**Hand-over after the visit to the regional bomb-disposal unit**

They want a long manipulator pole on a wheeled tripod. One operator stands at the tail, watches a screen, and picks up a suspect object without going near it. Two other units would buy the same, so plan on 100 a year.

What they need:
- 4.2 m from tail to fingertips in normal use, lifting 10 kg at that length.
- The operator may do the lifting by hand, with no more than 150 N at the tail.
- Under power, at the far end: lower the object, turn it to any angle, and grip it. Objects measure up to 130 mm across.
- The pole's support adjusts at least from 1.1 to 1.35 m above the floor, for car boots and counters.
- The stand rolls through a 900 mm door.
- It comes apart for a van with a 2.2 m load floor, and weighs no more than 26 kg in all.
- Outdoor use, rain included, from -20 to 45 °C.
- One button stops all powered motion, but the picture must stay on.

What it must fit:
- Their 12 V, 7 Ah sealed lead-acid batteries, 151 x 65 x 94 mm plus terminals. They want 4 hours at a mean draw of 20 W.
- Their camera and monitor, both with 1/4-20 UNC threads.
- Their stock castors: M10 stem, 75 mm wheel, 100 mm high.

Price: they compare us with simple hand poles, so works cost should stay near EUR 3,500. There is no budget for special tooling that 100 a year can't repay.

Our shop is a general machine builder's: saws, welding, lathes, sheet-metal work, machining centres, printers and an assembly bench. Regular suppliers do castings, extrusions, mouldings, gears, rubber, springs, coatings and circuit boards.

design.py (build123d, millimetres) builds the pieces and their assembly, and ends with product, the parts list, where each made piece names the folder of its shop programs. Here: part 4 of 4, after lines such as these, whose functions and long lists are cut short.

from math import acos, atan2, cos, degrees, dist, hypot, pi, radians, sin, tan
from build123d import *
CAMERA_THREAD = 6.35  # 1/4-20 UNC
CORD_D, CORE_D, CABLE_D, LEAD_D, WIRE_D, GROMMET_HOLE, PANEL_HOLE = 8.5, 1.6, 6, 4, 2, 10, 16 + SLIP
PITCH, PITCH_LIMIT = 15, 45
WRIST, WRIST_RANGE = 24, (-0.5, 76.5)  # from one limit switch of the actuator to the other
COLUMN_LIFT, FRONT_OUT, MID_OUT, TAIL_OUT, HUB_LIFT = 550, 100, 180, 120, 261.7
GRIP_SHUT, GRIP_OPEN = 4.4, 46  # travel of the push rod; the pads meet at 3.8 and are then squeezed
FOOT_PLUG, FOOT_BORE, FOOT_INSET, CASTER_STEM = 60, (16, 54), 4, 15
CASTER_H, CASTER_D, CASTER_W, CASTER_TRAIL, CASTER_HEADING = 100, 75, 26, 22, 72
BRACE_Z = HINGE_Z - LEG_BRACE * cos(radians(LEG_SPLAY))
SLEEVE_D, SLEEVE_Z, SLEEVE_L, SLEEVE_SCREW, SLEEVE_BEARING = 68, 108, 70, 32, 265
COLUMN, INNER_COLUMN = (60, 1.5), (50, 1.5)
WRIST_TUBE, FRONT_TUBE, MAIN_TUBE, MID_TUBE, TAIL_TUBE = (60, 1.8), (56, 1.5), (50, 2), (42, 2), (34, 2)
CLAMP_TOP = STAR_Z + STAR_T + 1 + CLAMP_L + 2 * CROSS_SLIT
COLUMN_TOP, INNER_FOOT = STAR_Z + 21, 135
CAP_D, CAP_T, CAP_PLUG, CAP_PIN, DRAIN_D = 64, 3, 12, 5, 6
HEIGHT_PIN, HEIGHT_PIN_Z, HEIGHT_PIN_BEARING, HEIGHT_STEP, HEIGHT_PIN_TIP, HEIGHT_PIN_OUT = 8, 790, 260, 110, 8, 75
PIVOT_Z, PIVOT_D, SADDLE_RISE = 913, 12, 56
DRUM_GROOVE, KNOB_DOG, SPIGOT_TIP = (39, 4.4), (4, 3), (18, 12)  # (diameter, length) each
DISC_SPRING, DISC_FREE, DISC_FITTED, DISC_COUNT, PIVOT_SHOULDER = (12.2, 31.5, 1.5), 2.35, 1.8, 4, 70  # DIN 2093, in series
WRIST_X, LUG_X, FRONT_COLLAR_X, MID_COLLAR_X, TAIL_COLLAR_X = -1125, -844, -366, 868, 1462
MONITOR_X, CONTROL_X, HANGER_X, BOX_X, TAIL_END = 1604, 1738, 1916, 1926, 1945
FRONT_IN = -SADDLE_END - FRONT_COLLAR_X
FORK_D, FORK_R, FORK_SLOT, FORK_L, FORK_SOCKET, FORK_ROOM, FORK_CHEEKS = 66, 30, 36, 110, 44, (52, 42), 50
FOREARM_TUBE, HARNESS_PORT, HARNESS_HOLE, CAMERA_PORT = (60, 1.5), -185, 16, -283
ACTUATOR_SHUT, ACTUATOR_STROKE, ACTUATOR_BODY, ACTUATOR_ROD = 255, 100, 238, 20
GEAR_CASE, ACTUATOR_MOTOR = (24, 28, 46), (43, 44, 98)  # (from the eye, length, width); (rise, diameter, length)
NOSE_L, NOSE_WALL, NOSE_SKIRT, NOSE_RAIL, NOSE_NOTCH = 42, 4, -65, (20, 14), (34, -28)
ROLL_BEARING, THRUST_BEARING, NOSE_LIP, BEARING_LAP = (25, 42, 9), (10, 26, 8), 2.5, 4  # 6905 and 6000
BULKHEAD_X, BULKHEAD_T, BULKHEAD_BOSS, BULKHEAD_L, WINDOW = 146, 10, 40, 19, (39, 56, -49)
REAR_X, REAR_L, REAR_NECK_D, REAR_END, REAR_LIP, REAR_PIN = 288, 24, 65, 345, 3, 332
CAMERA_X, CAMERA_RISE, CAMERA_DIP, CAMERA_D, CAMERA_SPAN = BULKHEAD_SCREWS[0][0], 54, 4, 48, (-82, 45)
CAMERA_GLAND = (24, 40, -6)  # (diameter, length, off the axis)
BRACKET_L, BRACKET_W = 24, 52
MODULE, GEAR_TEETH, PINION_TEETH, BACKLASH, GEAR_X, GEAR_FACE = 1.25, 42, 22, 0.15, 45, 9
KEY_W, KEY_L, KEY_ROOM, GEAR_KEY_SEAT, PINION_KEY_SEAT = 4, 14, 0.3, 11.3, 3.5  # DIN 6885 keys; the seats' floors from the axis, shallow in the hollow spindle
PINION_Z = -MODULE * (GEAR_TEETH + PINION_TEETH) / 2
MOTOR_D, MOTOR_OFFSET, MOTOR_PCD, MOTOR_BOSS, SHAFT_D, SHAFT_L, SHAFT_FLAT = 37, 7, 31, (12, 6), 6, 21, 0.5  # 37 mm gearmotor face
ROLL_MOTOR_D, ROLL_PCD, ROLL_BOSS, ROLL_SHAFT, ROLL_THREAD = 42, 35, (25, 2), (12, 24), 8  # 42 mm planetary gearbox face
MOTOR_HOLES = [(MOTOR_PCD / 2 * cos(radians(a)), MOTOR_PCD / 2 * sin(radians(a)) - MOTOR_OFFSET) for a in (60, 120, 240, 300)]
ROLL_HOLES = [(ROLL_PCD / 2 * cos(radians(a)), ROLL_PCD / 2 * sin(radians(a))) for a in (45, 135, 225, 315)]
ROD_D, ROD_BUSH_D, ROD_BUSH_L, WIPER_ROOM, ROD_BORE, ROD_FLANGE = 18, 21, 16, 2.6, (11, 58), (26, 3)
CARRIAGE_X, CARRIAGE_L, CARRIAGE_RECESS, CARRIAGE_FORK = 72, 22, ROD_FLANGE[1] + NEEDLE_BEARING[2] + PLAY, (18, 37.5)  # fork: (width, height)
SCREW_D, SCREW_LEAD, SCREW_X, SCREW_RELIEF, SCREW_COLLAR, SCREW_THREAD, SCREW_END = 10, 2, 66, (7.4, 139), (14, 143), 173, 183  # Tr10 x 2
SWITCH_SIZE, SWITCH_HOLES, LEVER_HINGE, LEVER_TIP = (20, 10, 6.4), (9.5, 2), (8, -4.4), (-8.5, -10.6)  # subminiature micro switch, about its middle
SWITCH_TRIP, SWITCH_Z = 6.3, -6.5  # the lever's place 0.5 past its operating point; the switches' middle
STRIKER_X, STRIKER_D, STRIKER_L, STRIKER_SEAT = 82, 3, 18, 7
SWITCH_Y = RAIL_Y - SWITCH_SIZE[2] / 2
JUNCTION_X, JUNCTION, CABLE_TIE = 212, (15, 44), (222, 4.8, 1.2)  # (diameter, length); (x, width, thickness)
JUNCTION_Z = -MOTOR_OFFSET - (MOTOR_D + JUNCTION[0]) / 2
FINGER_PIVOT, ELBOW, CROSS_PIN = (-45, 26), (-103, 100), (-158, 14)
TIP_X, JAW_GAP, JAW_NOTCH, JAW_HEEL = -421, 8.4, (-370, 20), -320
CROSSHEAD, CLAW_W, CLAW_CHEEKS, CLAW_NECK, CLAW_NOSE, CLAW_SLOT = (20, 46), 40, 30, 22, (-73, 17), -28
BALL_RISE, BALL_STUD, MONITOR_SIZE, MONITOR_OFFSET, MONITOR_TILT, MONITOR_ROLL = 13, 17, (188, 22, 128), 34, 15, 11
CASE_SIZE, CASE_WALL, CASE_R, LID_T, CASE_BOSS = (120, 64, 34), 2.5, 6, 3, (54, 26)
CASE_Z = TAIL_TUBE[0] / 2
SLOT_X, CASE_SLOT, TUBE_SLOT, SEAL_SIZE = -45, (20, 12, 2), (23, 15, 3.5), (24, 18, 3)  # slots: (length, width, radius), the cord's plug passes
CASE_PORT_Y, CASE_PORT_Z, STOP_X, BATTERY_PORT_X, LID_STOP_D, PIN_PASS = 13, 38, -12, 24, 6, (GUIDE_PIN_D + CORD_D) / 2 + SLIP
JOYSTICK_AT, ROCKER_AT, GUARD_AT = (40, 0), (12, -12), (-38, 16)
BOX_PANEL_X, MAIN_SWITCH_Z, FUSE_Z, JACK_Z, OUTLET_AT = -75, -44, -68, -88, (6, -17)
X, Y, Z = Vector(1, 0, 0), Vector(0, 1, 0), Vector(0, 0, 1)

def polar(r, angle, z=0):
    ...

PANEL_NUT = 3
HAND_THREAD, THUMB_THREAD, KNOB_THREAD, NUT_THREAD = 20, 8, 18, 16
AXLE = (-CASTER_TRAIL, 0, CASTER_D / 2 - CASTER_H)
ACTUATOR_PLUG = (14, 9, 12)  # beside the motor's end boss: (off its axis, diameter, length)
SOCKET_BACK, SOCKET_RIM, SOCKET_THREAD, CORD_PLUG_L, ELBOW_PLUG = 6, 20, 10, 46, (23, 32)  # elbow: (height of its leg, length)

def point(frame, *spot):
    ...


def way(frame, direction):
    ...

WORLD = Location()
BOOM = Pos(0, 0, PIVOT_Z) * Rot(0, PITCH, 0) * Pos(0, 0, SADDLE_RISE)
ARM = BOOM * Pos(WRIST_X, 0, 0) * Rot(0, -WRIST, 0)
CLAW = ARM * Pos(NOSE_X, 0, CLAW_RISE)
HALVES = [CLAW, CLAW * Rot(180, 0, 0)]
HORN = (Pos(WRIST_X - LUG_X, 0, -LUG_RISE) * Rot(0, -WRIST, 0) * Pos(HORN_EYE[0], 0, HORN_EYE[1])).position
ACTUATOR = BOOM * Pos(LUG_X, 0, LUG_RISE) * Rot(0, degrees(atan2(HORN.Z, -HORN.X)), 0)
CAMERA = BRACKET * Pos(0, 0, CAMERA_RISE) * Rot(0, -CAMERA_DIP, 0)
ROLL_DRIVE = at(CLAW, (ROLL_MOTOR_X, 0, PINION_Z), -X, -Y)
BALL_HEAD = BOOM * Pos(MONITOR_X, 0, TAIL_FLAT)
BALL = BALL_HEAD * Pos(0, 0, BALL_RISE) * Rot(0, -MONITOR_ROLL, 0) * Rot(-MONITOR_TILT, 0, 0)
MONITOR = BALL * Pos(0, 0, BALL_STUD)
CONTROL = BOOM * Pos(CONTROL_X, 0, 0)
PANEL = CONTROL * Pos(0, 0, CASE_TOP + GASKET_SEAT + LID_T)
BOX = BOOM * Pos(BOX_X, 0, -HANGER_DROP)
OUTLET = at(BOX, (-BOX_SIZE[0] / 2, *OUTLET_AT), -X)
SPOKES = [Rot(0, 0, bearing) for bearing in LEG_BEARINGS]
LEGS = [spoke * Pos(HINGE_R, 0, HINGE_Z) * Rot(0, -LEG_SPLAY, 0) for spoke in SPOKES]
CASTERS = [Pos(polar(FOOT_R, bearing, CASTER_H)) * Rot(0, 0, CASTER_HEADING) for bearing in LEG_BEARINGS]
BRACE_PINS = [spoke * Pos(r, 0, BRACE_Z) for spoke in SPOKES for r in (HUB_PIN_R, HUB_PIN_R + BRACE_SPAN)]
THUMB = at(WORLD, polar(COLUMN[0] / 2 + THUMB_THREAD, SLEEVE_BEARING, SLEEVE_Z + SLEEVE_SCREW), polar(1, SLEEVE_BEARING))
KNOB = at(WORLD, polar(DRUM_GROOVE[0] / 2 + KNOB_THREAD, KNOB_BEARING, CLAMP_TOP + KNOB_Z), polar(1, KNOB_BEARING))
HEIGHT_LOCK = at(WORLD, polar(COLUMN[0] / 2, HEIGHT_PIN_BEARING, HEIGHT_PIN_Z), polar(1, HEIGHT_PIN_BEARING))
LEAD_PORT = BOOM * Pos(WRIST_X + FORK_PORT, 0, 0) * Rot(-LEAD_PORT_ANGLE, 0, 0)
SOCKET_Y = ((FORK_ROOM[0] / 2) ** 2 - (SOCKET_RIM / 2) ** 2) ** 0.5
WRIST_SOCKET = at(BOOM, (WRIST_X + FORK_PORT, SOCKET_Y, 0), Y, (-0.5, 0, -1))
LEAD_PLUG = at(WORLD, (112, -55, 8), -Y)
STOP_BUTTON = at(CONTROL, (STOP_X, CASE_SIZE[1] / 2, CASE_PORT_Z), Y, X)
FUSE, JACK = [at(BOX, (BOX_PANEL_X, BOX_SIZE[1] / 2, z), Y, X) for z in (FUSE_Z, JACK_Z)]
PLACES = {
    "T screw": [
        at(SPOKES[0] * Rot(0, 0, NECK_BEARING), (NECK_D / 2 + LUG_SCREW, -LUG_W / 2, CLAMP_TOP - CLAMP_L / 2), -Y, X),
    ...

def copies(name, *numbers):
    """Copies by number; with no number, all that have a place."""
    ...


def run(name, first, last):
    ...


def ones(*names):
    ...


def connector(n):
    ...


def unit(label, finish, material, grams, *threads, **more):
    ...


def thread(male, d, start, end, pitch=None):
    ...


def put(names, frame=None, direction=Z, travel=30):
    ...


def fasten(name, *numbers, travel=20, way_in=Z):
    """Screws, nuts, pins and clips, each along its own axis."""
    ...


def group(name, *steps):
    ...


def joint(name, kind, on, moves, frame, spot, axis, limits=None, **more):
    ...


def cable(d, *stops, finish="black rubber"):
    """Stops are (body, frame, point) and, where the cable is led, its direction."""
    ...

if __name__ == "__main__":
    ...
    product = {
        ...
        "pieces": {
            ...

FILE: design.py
            **{name: unit(f"shoulder screw ISO 7379 12 x {length}, M10", "blackened steel", "steel", grams,
                    thread(True, 10, (0, 0, -length), (0, 0, -length - 16)))
                for name, length, grams in (("Pivot screw", PIVOT_SHOULDER, 86), ("Wrist screw", FORK_CHEEKS, 68))},
            "Disc spring": unit(f"disc spring DIN 2093 31.5 x 12.2 x 1.5, {DISC_FREE} free, 2400 N at {DISC_FITTED}, zinc flake", ZINC, "spring steel", 8),
            "Height pin": unit(f"ball lock pin {HEIGHT_PIN} x {COLUMN[0]} with push button", "black plastic", "stainless steel", 45),
            "Gear key": unit(f"parallel key DIN 6885 A {KEY_W} x {KEY_W} x {KEY_L}", "steel", "steel C45", 1.7),
            "Finger screw": unit("shoulder screw ISO 7379 8 x 30, M6", "blackened steel", "steel", 19,
                thread(True, 6, (0, 0, -CLAW_CHEEKS), (0, 0, -CLAW_CHEEKS - 11))),
            **{name: unit(f"spring pin ISO 8752 4 x {length}", "steel", "stainless steel", length / 16)
                for name, length in (("Guide pin", 50), ("Mid pin", 45), ("Tail pin", 36))},
            "Cap pin": unit(f"spring pin ISO 8752 {CAP_PIN} x {COLUMN[0]}", "steel", "stainless steel", 6),
            "Striker pin": unit(f"spring pin ISO 8752 {STRIKER_D} x {STRIKER_L}", "steel", "stainless steel", 0.6),
            "Key pin": unit("grooved pin ISO 8740 4 x 8", "steel", "stainless steel", 0.8),
            "Side spacer": unit("round spacer 5.3 x 10 x 2", "aluminium", "aluminium", 0.3),
            "Friction disc": unit("friction lining disc 40 x 22.4 x 2, coefficient 0.35", "#3a342e plastic", "phenolic laminate", 3),
            "Needle bearing": unit(NEEDLE_NAME, "steel", "bearing steel 100Cr6", 6), "Needle washer": unit(NEEDLE_NAME, "steel", "bearing steel 100Cr6", 3),
            "Roll bearing outer": unit(ROLL_BEARING_NAME, "steel", "bearing steel 100Cr6", 28),
            "Roll bearing inner": unit(ROLL_BEARING_NAME, "steel", "bearing steel 100Cr6", 14),
            "Small panel nut": unit("panel nut M12 x 1", "chrome", "brass", 2, thread(False, 12, (0, 0, 0), (0, 0, PANEL_NUT), 1)),
            **dict.fromkeys(("Large panel nut", "Cord nut"),
                unit("panel nut M16 x 1", "chrome", "brass", 3, thread(False, 16, (0, 0, 0), (0, 0, PANEL_NUT), 1))),
            "Tilt screw": unit("button head screw 1/4-20 x 3/8", "stainless steel", "stainless steel", 4, thread(True, CAMERA_THREAD, (0, 0, 0), (0, 0, -9.5))),
            "Spindle circlip": unit("circlip DIN 471 25 x 1.2", "blackened steel", "spring steel", 2, flexible=True),
            "T screw": unit("T-handle screw M6 x 20", "black plastic", "steel", 18, hand_thread),
            "Clamp lever": unit("adjustable clamp lever screw M6 x 20", BLACK, "steel", 40, hand_thread),
            **dict.fromkeys(("Thumb screw", "Hand screw"), unit("knurled thumb screw M4 x 8, 20 mm head", "stainless steel", "stainless steel", 15,
                thread(True, 4, (0, 0, 0), (0, 0, -THUMB_THREAD)))),
            "Pan knob": unit("star knob screw M6 x 18 with brass dog point 4 x 3, 25 mm head", "black plastic", "steel", 10,
                thread(True, 6, (0, 0, 0), (0, 0, KNOB_DOG[1] - KNOB_THREAD))),
            "Friction lever": unit("adjustable clamp lever nut M10, 80 mm", "black plastic", "PA6-GF30", 55, thread(False, 10, (0, 0, 0), (0, 0, NUT_THREAD))),
            "Leg cap": unit("square tube end cap 25 x 1.5", "black plastic", "LDPE", 4),
            "Tail cap": unit("round tube end cap 34 x 2", "black plastic", "LDPE", 6),
            **{name: unit(label, "black rubber", "rubber EPDM", 1) for name, label in (
                ("Cable grommet", "rubber grommet 10 x 6 for a 2.5 wall"), ("Lead grommet", "rubber grommet 10 x 4 for a 2.5 wall"),
                ("Harness grommet", "split rubber grommet 16 x 6 for a 1.5 wall"), ("Camera grommet", "split rubber grommet 10 x 4 for a 1.5 wall"),
                ("Lead bush", "split flanged rubber cable bush 10 x 4"), ("Socket cap", "rubber dust cap for a 5.5 mm socket"))},
            "Caster stem": unit(CASTER, ZINC, "steel", 70, thread(True, 10, (0, 0, 0), (0, 0, CASTER_STEM))),
            "Caster fork": unit(CASTER, ZINC, "steel", 130),
            "Caster wheel": unit(CASTER, "#3a3a3a rubber", "TPU", 80),
            "Actuator case": unit(ACTUATOR_NAME, SILVER, "aluminium", 1000),
            "Actuator rod": unit(ACTUATOR_NAME, "aluminium", "aluminium", 130),
            "Roll motor": unit(ROLL_NAME, ZINC, "steel", 680, *[thread(False, 4, (x, y, 0), (x, y, -ROLL_THREAD)) for x, y in ROLL_HOLES]),
            "Roll motor shaft": unit(ROLL_NAME, "steel", "steel", 45),
            "Grip motor": unit(GRIP_NAME, ZINC, "steel", 340, *[thread(False, 3, (x, y, 0), (x, y, -5)) for x, y in MOTOR_HOLES]),
            "Grip motor shaft": unit(GRIP_NAME, "steel", "steel", 8),
            "Limit switch": unit(SWITCH_NAME, "black plastic", "PBT-GF30", 2),
            "Switch lever": unit(SWITCH_NAME, "stainless steel", "stainless spring steel 301", 0.2),
            "Housing connector": unit("sealed keyed in-line plug and socket, 10-pole 5 A, IP67", "black plastic", "PA6", 12),
            "Cable tie": unit("cable tie 4.8 x 200", "black plastic", "PA6", 1, flexible=True),
            "Cord socket": unit(CORD_NAME, "chrome", "brass", 14, thread(True, 16, (0, 0, 0), (0, 0, SOCKET_THREAD), 1)),
            "Cord plug": unit(CORD_NAME, "chrome", "brass", 22), "Wrist plug": unit(CORD_NAME, "black plastic", "PA6", 12),
            "Camera": unit(CAMERA_NAME, BLACK, "aluminium", 170,
                *[thread(False, CAMERA_THREAD, (0, k * BRACKET_W / 2, 0), (0, k * (BRACKET_W / 2 - 10), 0)) for k in (1, -1)]),
            "Camera window": unit(CAMERA_NAME, "#20242c plastic", "PC", 10), "Camera gland": unit(CAMERA_NAME, "#c4c4cc plastic", "PA6", 6),
            "Monitor": unit(MONITOR_NAME, "black plastic", "ABS", 330, thread(False, CAMERA_THREAD, (0, 0, 0), (0, 0, 7))),
            "Monitor screen": unit(MONITOR_NAME, "#0a0c10 plastic", "acrylic", 60),
            "Ball head": unit(BALL_NAME, BLACK, "aluminium", 40, thread(True, CAMERA_THREAD, (0, 0, 0), (0, 0, -7))),
            "Ball stud": unit(BALL_NAME, BLACK, "aluminium", 20, thread(True, CAMERA_THREAD, (0, 0, BALL_STUD), (0, 0, BALL_STUD + 5))),
            "Joystick": unit("four-way switch joystick, spring-centred, 12 V", "black plastic", "PA6", 20, thread(True, 12, (0, 0, -LID_T), (0, 0, 5), 1)),
            "Joystick boot": unit("sealing boot with nut M12 x 1", "black rubber", "silicone", 5, thread(False, 12, (0, 0, 0), (0, 0, 5), 1)),
            "Grip switch": unit("sealed rocker switch IP65 with gasket, centre-off, momentary, 12 V 6 A", "black plastic", "PA6", 5),
            "Main switch": unit("sealed rocker switch IP65 with gasket, on-off, 12 V 16 A", "black plastic", "PA6", 5),
            "Guard button": unit("sealed push button 12 mm IP65 with gasket, momentary, 12 V 2 A", "black plastic", "PA6", 4,
                thread(True, 12, (0, 0, 0), (0, 0, -10), 1)),
            "Emergency stop button": unit("sealed emergency stop button 16 mm IP65 with gasket, latching, 12 V 10 A", "#c0281e plastic", "PA6", 15,
                thread(True, 16, (0, 0, 0), (0, 0, -10), 1)),
            "Fuse holder": unit("panel fuse holder with 10 A fuse", "black plastic", "PBT-GF30", 8, thread(True, 12, (0, 0, 0), (0, 0, -10), 1)),
            "Battery socket": unit(PLUG_NAME, "chrome", "zinc", 12, thread(True, 16, (0, 0, 0), (0, 0, -8), 1)),
            "Battery plug": unit(PLUG_NAME, "chrome", "zinc", 18),
            "Battery": unit("sealed lead-acid battery 12 V 7 Ah", "black plastic", "ABS", 2200),
            "Pull tab": unit("self-adhesive battery pull tab 25 x 60", "black plastic", "PET", 1, flexible=True),
            "Accessory plug": unit("keyed cable plug 12 V 1 A with earth contact", "black plastic", "PA6", 20),
        },
        "bodies": {
            "stand": ones("Outer column"),
            "hub": [*ones("Hub sleeve", "Brace hub", "Thumb screw"), *copies("Brace bolt", 1, 3, 5), *copies("Stand nut", 4, 6, 8)],
            **{f"leg {n}": [*[f"{name}-{n}" for name in ("Leg", "Leg cap", "Foot", "Caster stem")], f"Brace bolt-{2 * n}", f"Stand nut-{2 * n + 3}"]
                for n in (1, 2, 3)},
            **{f"brace {n}": copies("Brace", n) for n in (1, 2, 3)},

            **{f"caster {n}": copies("Caster fork", n) for n in (1, 2, 3)},
            **{f"wheel {n}": copies("Caster wheel", n) for n in (1, 2, 3)},
            "height pin": ones("Height pin"),
            "column": [*ones("Inner column", "Column guide", "Column stop", "Guide pin", "Pan socket", "Pan knob"), *copies("Pan bush", 1, 2), "Key pin-5"],
            "head": [*ones("Yoke", "Pivot screw", "Pivot spacer", "Pivot washer", "Friction pad", "Friction lever"), *copies("Disc spring")],
            "boom": [
                *ones("Saddle", "Saddle tube", "Main tube", "Main guide", "Main stop", "Mid collar", "Mid ferrule"), "Guide pin-2",
                *copies("Saddle collar", 1, 2), *copies("Pivot bush", 1, 2), *copies("Friction disc"), *copies("T screw", 2, 3, 5), "Collar screw-2",
                *connector(3)],
            "mid section": [*ones("Mid tube", "Mid guide", "Mid pin", "Mid stop", "Tail collar", "Tail ferrule", "Clamp lever", "Collar screw"), *connector(2)],
            "tail": [
                *ones("Tail tube", "Tail guide", "Tail pin", "Tail stop", "Tail cone", "Tail cap", "Tail clamp", "Box hanger", "Ball head"),
                *ones("Control case", "Control lid", "Driver board", "Joystick", "Joystick boot", "Grip switch", "Guard button", "Emergency stop button",
                    "Lid gasket", "Cable seal", "Battery box", "Box lid"),
                *ones("Ballast plate", "Socket nut", "Battery stop", "Battery", "Floor pad", "Top pad", "Main switch", "Fuse holder", "Charge socket",
                    "Battery socket", "Battery plug", "Pull tab", "Socket cap", "Lead grommet"),
                *[c for name in ("Case strap", "Side pad") for c in copies(name, 1, 2)], "T screw-6", "Clamp lever-2",
                *[c for name in ("Clinch nut", "Ballast screw", "Small panel nut", "Large panel nut") for c in copies(name)],
                *[c for name in ("Strap insert", "Strap screw", "Lid insert", "Lid screw", "Board screw", "Hanger screw", "Hand screw", "Box screw, thread lock")
                    for c in copies(name)], *copies("Cable grommet"), *connector(1)],
            "monitor": ones("Ball stud", "Monitor", "Monitor screen"),
            "front section": [
                *ones("Front collar", "Front ferrule", "Front tube", "Wrist tube", "Actuator lug", "Wrist fork", "Wrist nut", "Actuator pin", "Actuator clip"),
                *ones("Front stop", "Wrist plug", "Lead bush"), "Cord socket-4", "Cord nut-4", *copies("Key pin", 1, 2), "Collar screw-3", "T screw-4",
                "Wrist screw-1", "Pivot washer-2"],
            "actuator": ones("Actuator case"),
            "actuator rod": ones("Actuator rod"),
            "forearm": [
                *ones("Knuckle", "Forearm plug", "Forearm", "Rear block", "Bulkhead", "Nose block", "Housing connector", "Cable tie", "Camera bracket"),
                *ones("Camera", "Camera window", "Camera gland", "Bearing spacer", "Roll retainer", "Thrust retainer", "Roll motor", "Grip motor",
                    "Roll plate", "Motor plate", "Switch rail"),
                *[c for name in ("Side spacer", "Tie bar", "Front tie screw", "Rear tie screw") for c in copies(name)], *copies("Key pin", 3, 4),
                *[c for name in ("Side plate", "Side gasket", "Cover", "Roll bearing outer", "Thrust bearing outer", "Roll pillar", "Grip pillar")
                    for c in copies(name, 1, 2)],
                *[c for name in ("Knuckle screw", "Side screw, thread lock", "Cover screw", "Bracket screw", "Tilt screw", "Motor screw", "Gearbox screw")
                    for c in copies(name)],
                *[c for name in ("Roll pillar screw", "Grip pillar screw", "Rail screw", "Limit switch", "Switch screw") for c in copies(name)],
                *run("Retainer screw", 1, 8), *copies("Pivot bush", 3, 4), *ones("Harness grommet", "Camera grommet"), "Actuator pin-2", "Actuator clip-2"],
            "roll rotor": ones("Roll motor shaft", "Roll pinion", "Pinion set screw"),
            "grip rotor": [*ones("Grip motor shaft", "Coupling", "Lead screw", "Screw spacer", "Bearing nut"), *copies("Coupling set screw"),
                *copies("Thrust bearing inner", 1, 2)],
            "carriage": [*ones("Nut carriage", "Rod retainer", "Striker pin", "Needle bearing", "Needle washer"), *run("Retainer screw", 9, 12)],
            **{f"{end} switch": copies("Switch lever", n) for n, end in enumerate(("shut", "open"), 1)},
            "claw": [
                *ones("Spindle", "Spindle circlip", "Inner spacer", "Wiper ring", "Roll gear", "Gear key", "Gear set screw", "Claw yoke"), *copies("Flange screw"),
                *[c for name in ("Roll bearing inner", "Rod bush", "Finger screw", "Finger washer", "Finger nut") for c in copies(name, 1, 2)]],
            "push rod": ones("Push rod", "Crosshead", "Crosshead screw"),
            **{f"{side} finger": [f"Finger-{n}", *copies("Finger pad", 2 * n - 1, 2 * n)] for n, side in ((1, "upper"), (2, "lower"))},
            **{f"{side} link": [c for name in ("Link", "Link pin", "Link clip") for c in copies(name, 2 * n - 1, 2 * n)]
                for n, side in ((1, "upper"), (2, "lower"))},
        },
        # Thread locker also goes on the crosshead, flange, pillar, tie, motor, gearbox, retainer, rail, switch and set screws and on the bearing nut.
        # Lithium grease goes on the lead screw, the needle bearing, the guiding tie bar, the gears and the bushes; the friction discs stay dry.
        "joins": [
            *[[f"{a}-1", f"{b}-1", "glue"] for a, b in (
                ("Leg collar", "Outer column"), ("Brace hub", "Hub sleeve"), ("Column stop", "Inner column"), ("Pan socket", "Inner column"),
                ("Saddle", "Saddle tube"), ("Main stop", "Main tube"), ("Mid ferrule", "Main tube"), ("Mid stop", "Mid tube"), ("Tail ferrule", "Mid tube"),
                ("Tail stop", "Tail tube"), ("Tail cone", "Tail tube"), ("Front ferrule", "Front tube"), ("Front stop", "Front tube"),
                ("Wrist tube", "Front tube"), ("Actuator lug", "Wrist tube"), ("Wrist fork", "Wrist tube"), ("Forearm plug", "Forearm"),
                ("Rear block", "Forearm"), ("Floor pad", "Ballast plate"), ("Top pad", "Battery box"), ("Side pad", "Battery box"),
                ("Pull tab", "Battery"), ("Cable seal", "Control case"))],
            ["Side pad-2", "Box lid-1", "glue"],
            *[[f"{name}-{n}", host, "glue"] for n in (1, 2)
                for name, host in (("Saddle collar", "Saddle tube-1"), ("Friction disc", "Saddle-1"), ("Side gasket", f"Side plate-{n}"))],
            *[["Cable tie-1", held, "tie"] for held in ones("Grip motor", "Housing connector")],
            *[[f"{a} collar-1", f"{b} tube-1", "clamp"] for a, b in (("Front", "Front"), ("Mid", "Main"), ("Tail", "Mid"))],
            *[[pin, host, "press"] for pin, host in zip(copies("Key pin"), ones("Actuator lug", "Wrist fork", "Forearm plug", "Rear block", "Pan socket"))],
            *[[f"Finger pad-{n}", f"Finger-{(n + 1) // 2}", "glue"] for n in (1, 2, 3, 4)],
            *[[f"Saddle collar-{n}", "Main tube-1", "clamp"] for n in (1, 2)],
            *[[c, "Tail tube-1", "clamp"] for c in ones("Tail clamp", "Box hanger") + copies("Case strap", 1, 2)],
            *[[f"Leg cap-{n}", f"Leg-{n}", "press"] for n in (1, 2, 3)],
            *[[f"{a}-1", f"{b}-1", "press"] for a, b in (("Guide pin", "Inner column"), ("Mid pin", "Mid tube"), ("Tail pin", "Tail tube"),
                ("Cap pin", "Outer column"), ("Tail cap", "Tail tube"), ("Striker pin", "Nut carriage"), ("Lead bush", "Wrist fork"),
                ("Socket cap", "Charge socket"))],
            ["Guide pin-2", "Main tube-1", "press"],
            *[[f"{name}-{n}", f"{host}-1", "press"] for n in (1, 2)
                for name, host in (("Pan bush", "Pan socket"), ("Pivot bush", "Saddle"), ("Rod bush", "Spindle"), ("Roll bearing inner", "Spindle"))],
            *[[f"Pivot bush-{n}", "Knuckle-1", "press"] for n in (3, 4)],
            *[[c, "Control case-1", "press"] for c in copies("Strap insert") + copies("Lid insert")],  # they are melted in
            *[[c, "Battery box-1", "press"] for c in copies("Clinch nut")],
            ["Grip switch-1", "Control lid-1", "snap"], ["Main switch-1", "Battery box-1", "snap"],
        ],
        "joints": [
            joint("tripod fold", "slide", "stand", "hub", WORLD, (0, 0, BRACE_Z), Z, (0, HUB_LIFT), holds_by=ones("Thumb screw", "Outer column")),
            *[joint(f"leg {n}", "hinge", "stand", f"leg {n}", place, (0, 0, 0), Y) for n, place in enumerate(LEGS, 1)],
            *[joint(f"brace {n}", "hinge", "hub", f"brace {n}", place, (0, 0, 0), Y) for n, place in enumerate(BRACE_PINS[::2], 1)],
            *[joint(f"caster swivel {n}", "hinge", f"leg {n}", f"caster {n}", place, (0, 0, -13), Z) for n, place in enumerate(CASTERS, 1)],
            *[joint(f"wheel {n}", "hinge", f"caster {n}", f"wheel {n}", place, AXLE, Y) for n, place in enumerate(CASTERS, 1)],
            joint("height pin", "slide", "stand", "height pin", HEIGHT_LOCK, (0, 0, 0), Z, (0, HEIGHT_PIN_OUT), comes_out=True),
            # The column and the boom's sections are round, so they can also be turned while their clamps are slack
            joint("column height", "slide", "stand", "column", WORLD, (0, 0, COLUMN_TOP), Z, (0, COLUMN_LIFT), holds_by=ones("Leg collar", "Inner column"),
                after={"height pin": HEIGHT_PIN_OUT}),
            # 2 N m on the pan knob holds 10 N m; a breeze of 5 m/s asks 1.2. The pan has no stop, and the accessory lead hangs loose.
            joint("pan", "hinge", "column", "head", WORLD, (0, 0, CLAMP_TOP), Z, holds_by=ones("Pan knob", "Yoke")),
            # A boom that is further out of balance sinks until the claw or the battery box lies on the floor; the stops are only reached by a short,
            #   straight boom on the raised column.
            # After a section is moved the boom is balanced anew in its saddle. The operator bears a payload, with 125 N on the tail for 10 kg.
            joint("boom pitch", "hinge", "head", "boom", WORLD, (0, 0, PIVOT_Z), Y, (-PITCH_LIMIT - PITCH, PITCH_LIMIT - PITCH),
                holds_by=["Friction pad-1", "Friction disc-2"],
                after={"height pin": HEIGHT_PIN_OUT, "column height": COLUMN_LIFT, "wrist pitch": -WRIST, "front extension": -200, "mid extension": -150}),
            joint("front extension", "slide", "boom", "front section", BOOM, (FRONT_COLLAR_X, 0, 0), -X, (-FRONT_IN, FRONT_OUT),
                holds_by=ones("Front collar", "Main tube")),
            joint("mid extension", "slide", "boom", "mid section", BOOM, (MID_COLLAR_X, 0, 0), X, (-mid_in, MID_OUT), holds_by=ones("Mid collar", "Mid tube")),
            joint("tail extension", "slide", "mid section", "tail", BOOM, (TAIL_COLLAR_X, 0, 0), X, (0, TAIL_OUT), holds_by=ones("Tail collar", "Tail tube")),
            joint("monitor", "ball", "tail", "monitor", BALL, (0, 0, 0), Z, holds_by=ones("Ball head", "Ball stud"),
                range={"tilt": [-2, 30], "lean": [-5, 22], "turn": [-90, 90]}),
            joint("wrist pitch", "hinge", "front section", "forearm", ARM, (0, 0, 0), -Y, [end - WRIST for end in WRIST_RANGE]),
            joint("actuator swing", "hinge", "front section", "actuator", ACTUATOR, (0, 0, 0), Y),
            joint("actuator stroke", "slide", "actuator", "actuator rod", ACTUATOR, (-ACTUATOR_BODY, 0, 0), -X),
            joint("claw roll", "hinge", "forearm", "claw", CLAW, (NOSE_L / 2, 0, 0), X),  # it turns without end: no stop, and no wire passes it
            joint("roll motor", "hinge", "forearm", "roll rotor", ROLL_DRIVE, (0, 0, 0), -Z),
            joint("grip", "slide", "forearm", "carriage", CLAW, (CARRIAGE_X, 0, 0), X, (-GRIP_SHUT, GRIP_OPEN)),
            joint("grip screw", "hinge", "forearm", "grip rotor", CLAW, (BULKHEAD_X + THRUST_BEARING[2], 0, 0), X),
            *[joint(f"{end} switch", "hinge", "forearm", f"{end} switch", place, (*LEVER_HINGE, 0), -Z, (0, 20))
                for end, place in zip(("shut", "open"), PLACES["Limit switch"])],
            joint("push rod", "slide", "claw", "push rod", CLAW, (0, 0, 0), X),
            *[joint(f"{side} finger", "hinge", "claw", f"{side} finger", half, (FINGER_PIVOT[0], 0, FINGER_PIVOT[1]), Y)
                for side, half in zip(("upper", "lower"), HALVES)],
            *[joint(f"{side} link", "hinge", "push rod", f"{side} link", half, (CROSS_PIN[0], 0, CROSS_PIN[1]), Y)
                for side, half in zip(("upper", "lower"), HALVES)],
        ],
        "stops": [
            {"joint": "tripod fold", "at": 0, "between": ones("Hub sleeve", "Column cap")},
            {"joint": "tripod fold", "at": HUB_LIFT, "between": ones("Brace", "Leg")},
            {"joint": "height pin", "at": 0, "between": ones("Height pin", "Outer column")},
            {"joint": "column height", "at": 0, "between": ones("Pan socket", "Leg collar")},
            {"joint": "column height", "at": COLUMN_LIFT, "between": ones("Column stop", "Leg collar")},
            *[{"joint": "boom pitch", "at": k * PITCH_LIMIT - PITCH, "between": ones("Saddle", "Yoke")} for k in (1, -1)],
            {"joint": "front extension", "at": -FRONT_IN, "between": ones("Front stop", "Main guide")},
            {"joint": "front extension", "at": -FRONT_IN, "between": ones("Front collar", "Saddle collar")},
            {"joint": "front extension", "at": FRONT_OUT, "between": ones("Front collar", "Main stop")},
            {"joint": "mid extension", "at": -mid_in, "between": ones("Tail ferrule", "Mid collar")},
            {"joint": "mid extension", "at": MID_OUT, "between": ones("Mid stop", "Mid collar")},
            {"joint": "tail extension", "at": 0, "between": ones("Tail cone", "Tail collar")},
            {"joint": "tail extension", "at": TAIL_OUT, "between": ones("Tail stop", "Tail collar")},
        ],
        "loops": [
            *[{"between": [f"brace {n}", f"leg {n}"], "at": point(place, 0, 0, 0), "axis": way(place, Y)} for n, place in enumerate(BRACE_PINS[1::2], 1)],
            {"between": ["actuator rod", "forearm"], "at": point(ACTUATOR, -HORN.length, 0, 0), "axis": way(ARM, Y)},
            {"between": ["push rod", "carriage"], "at": point(CLAW, CARRIAGE_X + ROD_FLANGE[1] / 2, 0, 0), "axis": way(CLAW, X)},
            *[{"between": [f"{side} link", f"{side} finger"], "at": point(half, ELBOW[0], 0, ELBOW[1]), "axis": way(half, Y)}
                for side, half in zip(("upper", "lower"), HALVES)],
        ],
        "couples": [
            {"follows": "roll motor", "drive": "claw roll", "ratio": -GEAR_TEETH / PINION_TEETH, "between": ones("Roll pinion", "Roll gear")},
            {"follows": "grip screw", "drive": "grip", "ratio": -360 / SCREW_LEAD, "between": ones("Lead screw", "Nut carriage")},
        ],
        "followers": [{"joint": f"{end} switch", "between": [f"Switch lever-{n}", "Striker pin-1"], "toward": -1} for n, end in enumerate(("shut", "open"), 1)],
        "rolls": {"along": list(polar(1, CASTER_HEADING)), "wheels": [[f"wheel {n}", f"Caster wheel-{n}"] for n in (1, 2, 3)]},
        # Wrist and grip have no brake as such: their lead screws lock themselves
        # The roll's brake holds 20 N m through the 298:1 gearing whenever the joystick is let go or the motor rail is cut. That is 11 N m in the gearbox,
        #   65 MPa in its shaft and 210 MPa at the roots of the teeth; at the peak the gearbox carries 5.5 N m.
        "drives": [
            {"joint": "wrist pitch", "by": ones("Actuator case", "Actuator rod"), "rated": 175, "peak": 190, "speed": 4, "brake": True},
            {"joint": "claw roll", "by": ones("Roll motor", "Roll motor shaft"), "rated": 5.4, "peak": 10, "speed": 45, "brake": True},
            {"joint": "grip", "by": ones("Grip motor", "Grip motor shaft"), "rated": 800, "peak": 1100, "speed": 5.3, "brake": True},
        ],
        "tools": [{"on": "Claw yoke-1", "at": point(CLAW, JAW_NOTCH[0], 0, 0), "payload_kg": 10}],
        # Supply: battery 12 V 7 Ah, 10 A fuse, main switch, keyed plug, driver board. The charge socket lies behind the fuse.
        # Motor rail, 12 V 8.5 A, through the stop button: a current-limited bridge each for the wrist actuator (5.4 A), the grip motor (2.9 A) and the
        #   roll motor (1.8 A); the joystick works wrist or roll, and lifts the roll's brake (0.2 A) through two diodes.
        # On the board the battery's lead ends in a JST VHR-2N plug, and the stop button's in a VHR-3N with its middle way empty, both 10 A
        # One 12-core cord in each section, plugged to the next, carries them to the fork; there the actuator's lead (2 x 0.75 mm2) branches off, and
        #   a plug-in loop of the other eight cores goes on to the housing's connector.
        # The cord, 8.5 mm over a 1 mm jacket, has thin-wall cores of 1.6 mm at most: 4 x 0.75 mm2 for the wrist, two cores and two poles each way;
        #   4 x 0.5 for grip and roll; 3 x 0.25 for brake, camera and their return; a micro coax, its screen on that return.
        # The wrist's loop is 0.15 ohm and its bridge 0.03: 0.7 V are lost in lifting 10 kg (4 A), and 1 V at the limit.
        # The actuator's and the grip's limit switches lie in their motors' leads, each bridged by a diode for the way back.
        # The grip's open switch also brakes: its common goes to the motor, and its make contact through a 3 A diode on its tag (anode to the switch)
        #   to the motor's other tag
        # Video rail, 12 V 1 A, filtered, ahead of the stop button: camera on the cords (with their coax), monitor lead, accessory lead.
        # Joystick (wrist, roll), grip switch and guard button go to the board's switch plug; the guard must be held to open the claw.
        "cables": [
            *[cable(CORE_D, (*plug("harness", 17, 3 * k), Z), ("tail", CONTROL, (SLOT_X + 10, 2 * k - 2, plug_z + 25), -X),
                    ("tail", CONTROL, (SLOT_X, 2 * k, seal_top + 8), -Z), finish=finish)
                for k, finish in ((-1, "red plastic"), (0, "black plastic"), (1, "white plastic"))],
            cable(CORD_D, ("tail", CONTROL, (SLOT_X, 0, seal_top + 8), -Z), ("tail", CONTROL, (SLOT_X, 0, CASE_Z), -Z),
                  ("tail", CONTROL, (SLOT_X - CASE_Z - PIN_PASS, 0, -PIN_PASS), -X), *under_pin("tail", 0)),
            cable(CORD_D, *coiled("tail", "mid section", 0), *under_pin("mid section", 1)),
            cable(CORD_D, *coiled("mid section", "boom", 1), *under_pin("boom", 2)),
            cable(CORD_D, *coiled("boom", "front section", 2), ("front section", BOOM, (port_x + 24, -6, 0), -X),
                  ("front section", WRIST_SOCKET, (0, 0, -SOCKET_BACK), Z)),
            cable(LEAD_D, ("front section", BOOM, (port_x - 5.5, SOCKET_Y - SOCKET_BACK, -2), -Y), ("front section", BOOM, (port_x - 7, -4, -15), -Y),
                  ("front section", BOOM, (port_x - 7, -14, -4), Z), ("front section", LEAD_PORT, (0, 0, FORK_D / 2 - 10), Z),
                  ("front section", LEAD_PORT, (0, 0, FORK_D / 2 + 2), Z), ("actuator", ACTUATOR, (-215, 38, -18)), ("actuator", ACTUATOR, (-192, 27, 26)),
                  ("actuator", ACTUATOR, (can_end - ACTUATOR_PLUG[2], ACTUATOR_PLUG[0], ACTUATOR_MOTOR[0]), X)),
            cable(CABLE_D, ("front section", WRIST_SOCKET, (ELBOW_PLUG[1], 0, ELBOW_PLUG[0]), X), ("front section", BOOM, (-1120, 36, -80)),
                  ("forearm", ARM, (-84, 16, -92)), ("forearm", ARM, (-152, 2, -74)),
                  ("forearm", ARM, (HARNESS_PORT, 0, -33), Z), ("forearm", ARM, (HARNESS_PORT, 0, -24), Z), ("forearm", ARM, (HARNESS_PORT - 22, 0, -4), -X),
                  ("forearm", CLAW, (REAR_X + 30, -3, JUNCTION_Z), -X), ("forearm", CLAW, (junction_end, -2, JUNCTION_Z), -X)),
            cable(LEAD_D, ("forearm", CLAW, (junction_end, 3.5, JUNCTION_Z), X), ("forearm", CLAW, (REAR_X + 30, 7, JUNCTION_Z), X),
                  ("forearm", ARM, (CAMERA_PORT - 20, 0, 6), X), ("forearm", ARM, (CAMERA_PORT, 0, 24), Z), ("forearm", ARM, (CAMERA_PORT, 0, 32), Z),
                  ("forearm", ARM, (-312, 0, 58)), ("forearm", ARM, (-365, 0, 82)), ("forearm", ARM, (-450, 0, 112)),
                  ("forearm", CAMERA, (CAMERA_SPAN[1] + CAMERA_GLAND[1], 0, CAMERA_GLAND[2]), -X)),
            # the roll motor's pair, and below it the brake's
            *[cable(WIRE_D, junction(2.5 * k, -1 - drop / 3), ("forearm", CLAW, (roll_tags, 12 * k, PINION_Z - drop), -X), finish=finish)
                for drop in (0, 7) for k, finish in ((-1, "red plastic"), (1, "black plastic"))],
            cable(WIRE_D, junction(0, -5), ("forearm", CLAW, (199, 1, -52)), ("forearm", CLAW, (183, 6, -63)), ("forearm", CLAW, (BULKHEAD_X + 5, 13, -66), -X),
                  ("forearm", CLAW, (125, 19, -56)), ("forearm", CLAW, (100, SWITCH_Y, -30)), ("forearm", CLAW, (shut_tag + 9, SWITCH_Y, -20), -X),
                  ("forearm", CLAW, (shut_tag, SWITCH_Y, SWITCH_Z - 8), Z), finish="red plastic"),
            cable(WIRE_D, ("forearm", CLAW, (shut_tag, SWITCH_Y, SWITCH_Z + 8), Z), ("forearm", CLAW, (shut_tag + 8, SWITCH_Y, 9), X),
                  ("forearm", CLAW, (open_tag - 8, SWITCH_Y, 9), X), ("forearm", CLAW, (open_tag, SWITCH_Y, SWITCH_Z + 8), -Z), finish="red plastic"),
            cable(WIRE_D, ("forearm", CLAW, (open_tag, SWITCH_Y, SWITCH_Z - 8), -Z), ("forearm", CLAW, (open_tag - 3, 21, -45)),
                  ("forearm", CLAW, (open_tag - 2, 17, -58)), ("forearm", CLAW, (BULKHEAD_X + 5, 13, -70), X), ("forearm", CLAW, (260, 14, -44)),
                  ("forearm", CLAW, (grip_tags, 12, -20), Z), ("forearm", CLAW, (grip_tags, 12, -MOTOR_OFFSET), Z), finish="red plastic"),
            cable(WIRE_D, ("forearm", CLAW, (open_tag, SWITCH_Y, SWITCH_Z), -Y), ("forearm", CLAW, (open_tag + 1, 20, -14), -Z),
                  ("forearm", CLAW, (open_tag + 1, 21, -45), -Z), ("forearm", CLAW, (open_tag + 1, 19, -62)),
                  ("forearm", CLAW, (BULKHEAD_X + 5, 16, -68), X), ("forearm", CLAW, (185, 14, -73)), ("forearm", CLAW, (270, -15, -41)),
                  ("forearm", CLAW, (grip_tags, -15, -20), Z), ("forearm", CLAW, (grip_tags, -12, -MOTOR_OFFSET), Z)),
            cable(WIRE_D, junction(-4, 2), ("forearm", CLAW, (JUNCTION_X - 6, -11, -37), (0, -1, -0.7)), ("forearm", CLAW, (JUNCTION_X + 6, -17, -42), X),
                  ("forearm", CLAW, (270, -14, -36)), ("forearm", CLAW, (grip_tags, -12, -20), Z), ("forearm", CLAW, (grip_tags, -12, -MOTOR_OFFSET), Z)),
            cable(WIRE_D, ("tail", BOX, (tag_x, 21, tag_z), -X), ("tail", BOX, (-68, 12, -30)), ("tail", BOX, (-72, -4, -56)), ("tail", FUSE, (0, 0, -32), Z),
                  finish="red plastic"),
            cable(WIRE_D, ("tail", FUSE, (0, -5, -26)), ("tail", BOX, (BOX_PANEL_X, 11, -54)), ("tail", BOX, (BOX_PANEL_X, 20, MAIN_SWITCH_Z - 3), Y),
                  finish="red plastic"),
            cable(WIRE_D, ("tail", BOX, (BOX_PANEL_X, 20, MAIN_SWITCH_Z + 3), -Y), ("tail", BOX, (-72, 11, -28)),
                  ("tail", BOX, (socket_x, OUTLET_AT[0] + 3, OUTLET_AT[1]), -X), finish="red plastic"),
            cable(WIRE_D, ("tail", BOX, (tag_x, -23, tag_z), -X), ("tail", BOX, (-67, -12, -12)),
                  ("tail", BOX, (socket_x, OUTLET_AT[0] - 3, OUTLET_AT[1]), -X)),
            cable(WIRE_D, ("tail", JACK, (0, -2, -13), -Z), ("tail", BOX, (BOX_PANEL_X, 14, -80)), ("tail", FUSE, (0, 5, -26)), finish="red plastic"),
            cable(WIRE_D, ("tail", JACK, (0, 2, -13), -Z), ("tail", BOX, (-78, -6, -82)), ("tail", BOX, (-76, -22, -40)),
                  ("tail", BOX, (tag_x, -25, tag_z), X)),
            cable(3, ("tail", PANEL, (JOYSTICK_AT[0] - 11, 4, -12), -X), ("tail", CONTROL, (15, 14, 44)), (*plug("switches", 8), -Z)),
            cable(3, ("tail", PANEL, (ROCKER_AT[0], ROCKER_AT[1] + 2.4, -15), Y), ("tail", CONTROL, (12, 10, 44), Y), (*plug("switches", 8), -Z)),
            cable(WIRE_D, ("tail", PANEL, (GUARD_AT[0] + 2, GUARD_AT[1] - 2, -12), (1, -1, 0)), ("tail", CONTROL, (-16, 2, 48), X),
                  ("tail", CONTROL, (4, 12, 47)), (*plug("switches", 8), -Z)),
            *[cable(WIRE_D, ("tail", STOP_BUTTON, (k * 4, 0, -22), -Z), ("tail", CONTROL, (STOP_X + 9, 3 * k - 1, CASE_PORT_Z + 6), (1, 0, 0.3)),
                    (*plug("stop", 15), -Z), finish="red plastic") for k in (1, -1)],
            cable(CABLE_D, ("tail", OUTLET, (0, 0, 30), Z), ("tail", CONTROL, (44, 38, -44)), ("tail", CONTROL, (30, 64, 4)),
                  ("tail", CONTROL, (BATTERY_PORT_X, 36, CASE_PORT_Z), -Y), ("tail", CONTROL, (BATTERY_PORT_X, 26, CASE_PORT_Z), -Y), plug("battery", 8)),
            cable(LEAD_D, plug("monitor", 9), ("tail", CONTROL, (-24, -17, 42)), ("tail", CONTROL, (-38, -13, 47)), ("tail", CONTROL, (-49, 0, 47)),
                  ("tail", CONTROL, (-54, CASE_PORT_Y, CASE_PORT_Z), -X), ("tail", CONTROL, (-64, CASE_PORT_Y, CASE_PORT_Z), -X),
                  ("tail", BOOM, (MONITOR_X, 44, 14)), ("tail", BOOM, (1556, 24, 16)), ("monitor", MONITOR, (-76, 4, 0), Z)),
            cable(CABLE_D, plug("accessory", 9), ("tail", CONTROL, (-10, -23, 47), -X), ("tail", CONTROL, (-32, -22, 47), -X),
                  ("tail", CONTROL, (-54, -CASE_PORT_Y, CASE_PORT_Z), -X), ("tail", CONTROL, (-64, -CASE_PORT_Y, CASE_PORT_Z), -X),
                  ("tail", BOOM, (MONITOR_X, -34, 22)), ("tail", BOOM, (1500, -30, 16)), ("mid section", BOOM, (1380, -20, 24)),
                  ("mid section", BOOM, (1225, -12, 30)), ("mid section", BOOM, (1100, -27, 8)), ("mid section", BOOM, (985, -24, -26)),
                  ("boom", BOOM, (890, -30, -34)), ("boom", BOOM, (790, -30, -23)), ("boom", BOOM, (715, -22, -24)), ("boom", BOOM, (557, 0, -64)),
                  ("boom", BOOM, (405, 0, -72)), ("boom", BOOM, (235, 0, -40)), ("boom", BOOM, (150, 12, -28)), ("boom", BOOM, (104, 24, -36)),
                  ("stand", WORLD, (72, 28, 880)), ("stand", WORLD, (66, 22, 760)), ("stand", WORLD, (48, 6, 560)), ("stand", WORLD, (40, 16, 400)),
                  ("stand", WORLD, (44, 18, 175)), ("stand", WORLD, (52, 16, 90)), ("stand", WORLD, (104, -4, 14)), ("stand", LEAD_PLUG, (0, 0, 0), Z)),
            cable(LEAD_D, ("hub", WORLD, polar(SLEEVE_D / 2, 150, SLEEVE_Z + 20), (-0.5, 0.3, -1)), ("stand", WORLD, (-30, 24, 78)),
                  ("stand", WORLD, (10, 16, 36)), ("stand", WORLD, (84, -6, 8)), ("stand", LEAD_PLUG, (0, 0, 0), Z)),
        ],
        "order": group(
            "all",
            group("pan socket", put("Pan socket-1"), put("Pan bush-1", WORLD), put("Pan bush-2", WORLD, -Z)),
            group("outer column", put("Outer column-1"), put("Column cap-1", WORLD, -Z, 15), put("Cap pin-1", WORLD, Y, 65),
                  put("Hub sleeve-1", WORLD, Z, 740), put("Brace hub-1", WORLD, -Z, 80), put("Thumb screw-1", THUMB)),
            put("Inner column-1"), put("@pan socket", WORLD, Z, 60), fasten("Key pin", 5, travel=10), put("Leg collar-1", WORLD, -Z, 760),
            put("Column stop-1", WORLD, -Z, 180), put("Column guide-1", WORLD, -Z), put("Guide pin-1", WORLD, Y, 55), put("@outer column", WORLD, -Z, 740),
            fasten("T screw", 1, travel=22), put("Height pin-1", HEIGHT_LOCK, Z, HEIGHT_PIN_OUT),
            *[[
                group(f"leg {n}", put(f"Leg-{n}"), put(f"Foot-{n}", leg, -Z, 70), put(f"Leg cap-{n}", leg, Z, 15)),
                put(f"@leg {n}", SPOKES[n - 1], X, 40), *fasten("Leg bolt", n, travel=55), *fasten("Stand nut", n), put(f"Brace-{n}", WORLD, -Z, 25),
                *fasten("Brace bolt", 2 * n - 1, 2 * n, travel=42), *fasten("Stand nut", 2 * n + 2, 2 * n + 3, travel=14),
                put([f"Caster {part}-{n}" for part in ("stem", "fork", "wheel")], WORLD, -Z, 20)] for n, leg in enumerate(LEGS, 1)],
            group("saddle", put("Saddle-1"), fasten("Pivot bush", 1, 2), fasten("Friction disc"), put("Saddle tube-1", BOOM, X, 110),
                  put("Saddle collar-1", BOOM, -X), put("Saddle collar-2", BOOM, X)),
            group("yoke", put("Yoke-1"), {"put": ["Friction pad-1"], "path": [[0, -10, 0], [0, 0, 50]]}),
            group("mid tube", put("Mid tube-1"), put("Tail ferrule-1", BOOM, X, 60)),
            group("main tube", put("Main tube-1"), put("Mid ferrule-1", BOOM, X, 100)),
            group("fork", put("Wrist fork-1"), {"put": ["Cord socket-4"], "path": [way(BOOM, -14 * Y), way(BOOM, 80 * X)]}, fasten("Cord nut", 4),
                  fasten("Lead bush")),
            group("front tube", put("Front tube-1"), put("Front stop-1", BOOM, -X), put("Front ferrule-1", BOOM, X, 80), put("Wrist tube-1", BOOM, -X, 160),
                  put("Actuator lug-1", BOOM, -X, 260), put("@fork", BOOM, -X, 50), fasten("Key pin", 1, 2)),
            *[group(f"{name.lower()} guide", put(f"{name} guide-1"), fasten("Cord socket", n, travel=45, way_in=-Z), fasten("Cord nut", n, travel=40))
                for n, name in enumerate(("Tail", "Mid", "Main"), 1)],
            group("boom", put("Tail tube-1"), put("Tail cone-1", BOOM, X, 500), put("Tail collar-1", BOOM, -X, 340), put("Tail stop-1", BOOM, -X, 200),
                  put("@tail guide", BOOM, -X), put("Tail pin-1", BOOM, Y, 45), put("Cord plug-1", BOOM, -X), put("@mid tube", BOOM, -X, 380),
                  fasten("Collar screw", 1, travel=22), fasten("Clamp lever", 1, travel=22),
                  put("Mid collar-1", BOOM, -X, 420), put("Mid stop-1", BOOM, -X, 200), put("@mid guide", BOOM, -X), put("Mid pin-1", BOOM, Y, 50),
                  put("Cord plug-2", BOOM, -X), put("@main tube", BOOM, -X, 450), fasten("Collar screw", 2, travel=22), fasten("T screw", 5, travel=22),
                  put("@saddle", BOOM, -X, 780), fasten("T screw", 2, 3, travel=22),
                  put("Front collar-1", BOOM, -X, 320), put("Main stop-1", BOOM, -X, 200), put("@main guide", BOOM, -X, 60), put("Guide pin-2", BOOM, Y, 55),
                  put("Cord plug-3", BOOM, -X, 40), put("@front tube", BOOM, -X, 370), fasten("Collar screw", 3, travel=22), fasten("T screw", 4, travel=22),
                  put("@yoke", WORLD, -Z, 45), fasten("Pivot screw", travel=90), [put(spring, WORLD, Y) for spring in copies("Disc spring")],
                  put("Pivot spacer-1", WORLD, Y), fasten("Pivot washer", 1), put("Friction lever-1", WORLD, Y)),
            put("@boom", WORLD, Z, 75), put("Pan knob-1", KNOB),

            group("spindle", put("Spindle-1"), put("Rod bush-1", CLAW, -X), put("Rod bush-2", CLAW, X), put("Wiper ring-1", CLAW, -X, 10)),
            group("roll motor", put(ones("Roll motor", "Roll motor shaft")), put("Roll plate-1", CLAW, -X), fasten("Gearbox screw"),
                  put("Roll pinion-1", CLAW, -X), fasten("Pinion set screw")),
            group("grip motor", put(ones("Grip motor", "Grip motor shaft")), put("Motor plate-1", CLAW, -X), fasten("Motor screw")),
            group("push rod", put("Nut carriage-1"), put("Striker pin-1", CLAW, Y, 10), put(ones("Needle bearing", "Needle washer"), CLAW, -X, 10),
                  put("Push rod-1", CLAW, -X, 10), put("Rod retainer-1", CLAW, -X, 230), fasten("Retainer screw", 9, 10, 11, 12)),
            group("nose", put("Nose block-1"), put(["Roll bearing outer-1", "Roll bearing inner-1"], CLAW, X, 45), put("Bearing spacer-1", CLAW, X, 35),
                  put("Inner spacer-1", CLAW, X, 35), put(["Roll bearing outer-2", "Roll bearing inner-2"], CLAW, X), put("Roll retainer-1", CLAW, X),
                  fasten("Retainer screw", 1, 2, 3, 4), put(copies("Tie bar"), CLAW, X, 10), fasten("Front tie screw", travel=50),
                  put("@spindle", CLAW, -X, 70), put("Spindle circlip-1", CLAW, X, 110), put("Gear key-1", CLAW, Z, 5), put("Roll gear-1", CLAW, X, 110),
                  fasten("Gear set screw"),
                  put(copies("Roll pillar", 1, 2), CLAW, X, 110), put("@roll motor", CLAW, X, 110), fasten("Roll pillar screw", travel=40)),
            group("switch rail", put("Switch rail-1"), [put([f"Limit switch-{n}", f"Switch lever-{n}"], CLAW, -Y, 10) for n in (1, 2)],
                  fasten("Switch screw", travel=12)),
            group("grip drive", put("Bulkhead-1"), put(["Thrust bearing outer-2", "Thrust bearing inner-2"], CLAW, -X),
                  put(["Thrust bearing outer-1", "Thrust bearing inner-1"], CLAW, -X), put("Thrust retainer-1", CLAW, -X),
                  fasten("Retainer screw", 5, 6, 7, 8), put("Lead screw-1", CLAW, -X, 45), put("Screw spacer-1", CLAW, X), put("Bearing nut-1", CLAW, X),
                  put("Coupling-1", CLAW, X), fasten("Coupling set screw", 1, travel=10),
                  put(copies("Grip pillar", 1, 2), CLAW, X, 10), put("@grip motor", CLAW, X), fasten("Grip pillar screw", travel=62),
                  fasten("Coupling set screw", 2, travel=10), put("Housing connector-1", CLAW, -Z, 10), {"put": ["Cable tie-1"], "in_place": "tied"},
                  {**put("@push rod", CLAW, -X), "lead": SCREW_LEAD, "at": point(CLAW, CARRIAGE_X, 0, 0)},
                  put("@switch rail", CLAW, Y), fasten("Rail screw", travel=10)),
            group("knuckle", put("Knuckle-1"), fasten("Pivot bush", 3, 4), put("Forearm plug-1", ARM, -X, 10), fasten("Knuckle screw", travel=65)),
            group("forearm tube", put("Forearm-1"), put("@knuckle", ARM, X, 50), put("Rear block-1", ARM, -X, 60), fasten("Key pin", 3, 4),
                  fasten("Harness grommet"), fasten("Camera grommet")),
            *[group(f"side {n}", put(f"Side plate-{n}"), put(f"Side gasket-{n}", CLAW, inward, 10), put(run("Side spacer", 9 * n - 8, 9 * n), CLAW, inward, 10))
                for n, inward in ((1, -Y), (2, Y))],
            group(
                "forearm", put("@nose"), put("@grip drive", CLAW, X, 330), fasten("Rear tie screw"),
                put("@side 1", CLAW, Y), fasten("Side screw, thread lock", 1, 2, 3, 4, 5),
                put("@forearm tube", CLAW, X, 40), fasten("Side screw, thread lock", 6, 7, 8, 9), put("Cover-1", CLAW, Z, 40),
                put("Cover-2", CLAW, -Z, 40), fasten("Cover screw", travel=10),
                put("Camera bracket-1", CLAW), fasten("Bracket screw"),
                put("@side 2", CLAW, -Y), fasten("Side screw, thread lock", *range(10, 19)),
                put(ones("Camera", "Camera window", "Camera gland"), CLAW, Z, 45), fasten("Tilt screw"),
                put("Claw yoke-1", CLAW, -X, 145), fasten("Flange screw", travel=75), put("Crosshead-1", CLAW, -X, 10), put("Crosshead screw-1", CLAW, -X, 35),
                *[[
                    group(f"finger {n}", put(f"Finger-{n}"), put(copies("Finger pad", 2 * n - 1, 2 * n), half, -Z, 10)), put(f"@finger {n}", half, Z, 35),
                    *fasten("Finger screw", n, travel=55), *fasten("Finger washer", n), put(f"Finger nut-{n}", CLAW, Y),
                    put(f"Link-{2 * n - 1}", half, -Y, 10), put(f"Link-{2 * n}", half, Y, 10), *fasten("Link pin", 2 * n - 1, 2 * n, travel=25),
                    *fasten("Link clip", 2 * n - 1, 2 * n, travel=10, way_in=-X)] for n, half in enumerate(HALVES, 1)]),
            put("@forearm", ARM, -X, 70), fasten("Wrist screw", travel=70), fasten("Pivot washer", 2), put("Wrist nut-1", ARM, Y),
            put("Wrist plug-1", WRIST_SOCKET),
            put(ones("Actuator case", "Actuator rod"), ACTUATOR, Z, 45), fasten("Actuator pin", travel=30), fasten("Actuator clip", travel=12, way_in=-X),

            put("Tail clamp-1", BOOM, X, 360), fasten("T screw", 6, travel=22), put(ones("Ball head", "Ball stud"), BALL_HEAD, Z, 15),
            put(ones("Monitor", "Monitor screen"), MONITOR, Z, 15),
            group("control lid", put("Control lid-1"), put("Joystick-1", PANEL, -Z), put("Joystick boot-1", PANEL), put("Grip switch-1", PANEL),
                  put("Guard button-1", PANEL), fasten("Small panel nut", 1)),
            group("control unit", put("Control case-1"), fasten("Strap insert"), fasten("Lid insert"), put("Cable seal-1", CONTROL),
                  put("Driver board-1", CONTROL), fasten("Board screw", travel=30), fasten("Cable grommet"), fasten("Lead grommet"),
                  put("Emergency stop button-1", CONTROL, Y), fasten("Large panel nut", 1), put("Lid gasket-1", CONTROL), put("@control lid", CONTROL),
                  fasten("Lid screw")),
            put("@control unit", CONTROL), put(copies("Case strap", 1, 2), CONTROL, -Z), fasten("Strap screw"),
            group("ballast", put("Ballast plate-1"), put(ones("Battery stop", "Floor pad"), BOX), fasten("Box screw, thread lock")),
            group("battery", put("Battery-1"), put("Pull tab-1", BOX)),
            group("box lid", put("Box lid-1"), put("Side pad-2", BOX, Y)),
            group("battery box", put("Battery box-1"), fasten("Clinch nut"), put("Box hanger-1", BOX), fasten("Hanger screw"),
                  put(ones("Main switch", "Fuse holder", "Charge socket"), BOX, Y, 35), fasten("Small panel nut", 2, travel=35), fasten("Socket nut"),
                  put("Socket cap-1", JACK), put(ones("Battery socket", "Battery plug"), OUTLET), fasten("Large panel nut", 2),
                  {"put": ["@ballast"], "path": [way(BOX, 3 * Z), way(BOX, -80 * Y)]}, fasten("Ballast screw"), put(ones("Top pad", "Side pad"), BOX, -Y, 80),
                  put("@battery", BOX, -Y, 80), put("@box lid", BOX, -Y), fasten("Hand screw", travel=10)),
            put("@battery box", BOOM, X, 150), fasten("Clamp lever", 2, travel=22), put("Tail cap-1", BOOM, X), put("Accessory plug-1", WORLD),
        )["steps"],
        "show": [
            {"move": {"roll": 300, "grip": GRIP_OPEN, "height pin": HEIGHT_PIN_OUT}, "seconds": 1},
            {"move": {"column height": HEIGHT_STEP, "tail extension": TAIL_OUT, "front extension": FRONT_OUT, "mid extension": MID_OUT}, "seconds": 1},
            {"move": {"height pin": 0, "boom pitch": -18, "wrist pitch": 22, "claw roll": 90}, "seconds": 1.5},
            {"move": {"grip": 10}, "seconds": 0.8},
            {"move": {"boom pitch": 0, "wrist pitch": -10, "pan": 25}, "seconds": 1.2},
            {"move": {"height pin": HEIGHT_PIN_OUT, "claw roll": 0, "wrist pitch": 0, "grip": 0, "pan": 0}, "seconds": 0.8},
            {"move": dict.fromkeys(("roll", "column height", "front extension", "mid extension", "tail extension"), 0), "seconds": 0.8},
            {"move": {"height pin": 0}, "seconds": 0.3},
        ],
        "spec": {
            "grams": 24200,
            "work": [{"drive": "grip", "by": "motor", "out": "upper finger", "travel": 15, "newtons": 118 * (FINGER_PIVOT[0] - JAW_NOTCH[0]), "rated": 800}],
            "loads": [  # the payload, and the operator's hand that lifts it
                {"on": "Finger-2", "newtons": 98, "way": [0, 0, -1], "at": point(CLAW, JAW_NOTCH[0], 0, -JAW_NOTCH[1])},
                {"on": "Tail tube-1", "newtons": 125, "way": [0, 0, -1], "at": point(BOOM, HANGER_X - 60, 0, TAIL_TUBE[0] / 2)}],
            "mates": [["Tail clamp-1", "1/4-20"], ["Foot-1", "M10"]],
            "volts": 12, "watts": 20, "run_hours": 4, "celsius": [-20, 45], "use": "outdoor",
        },
    }
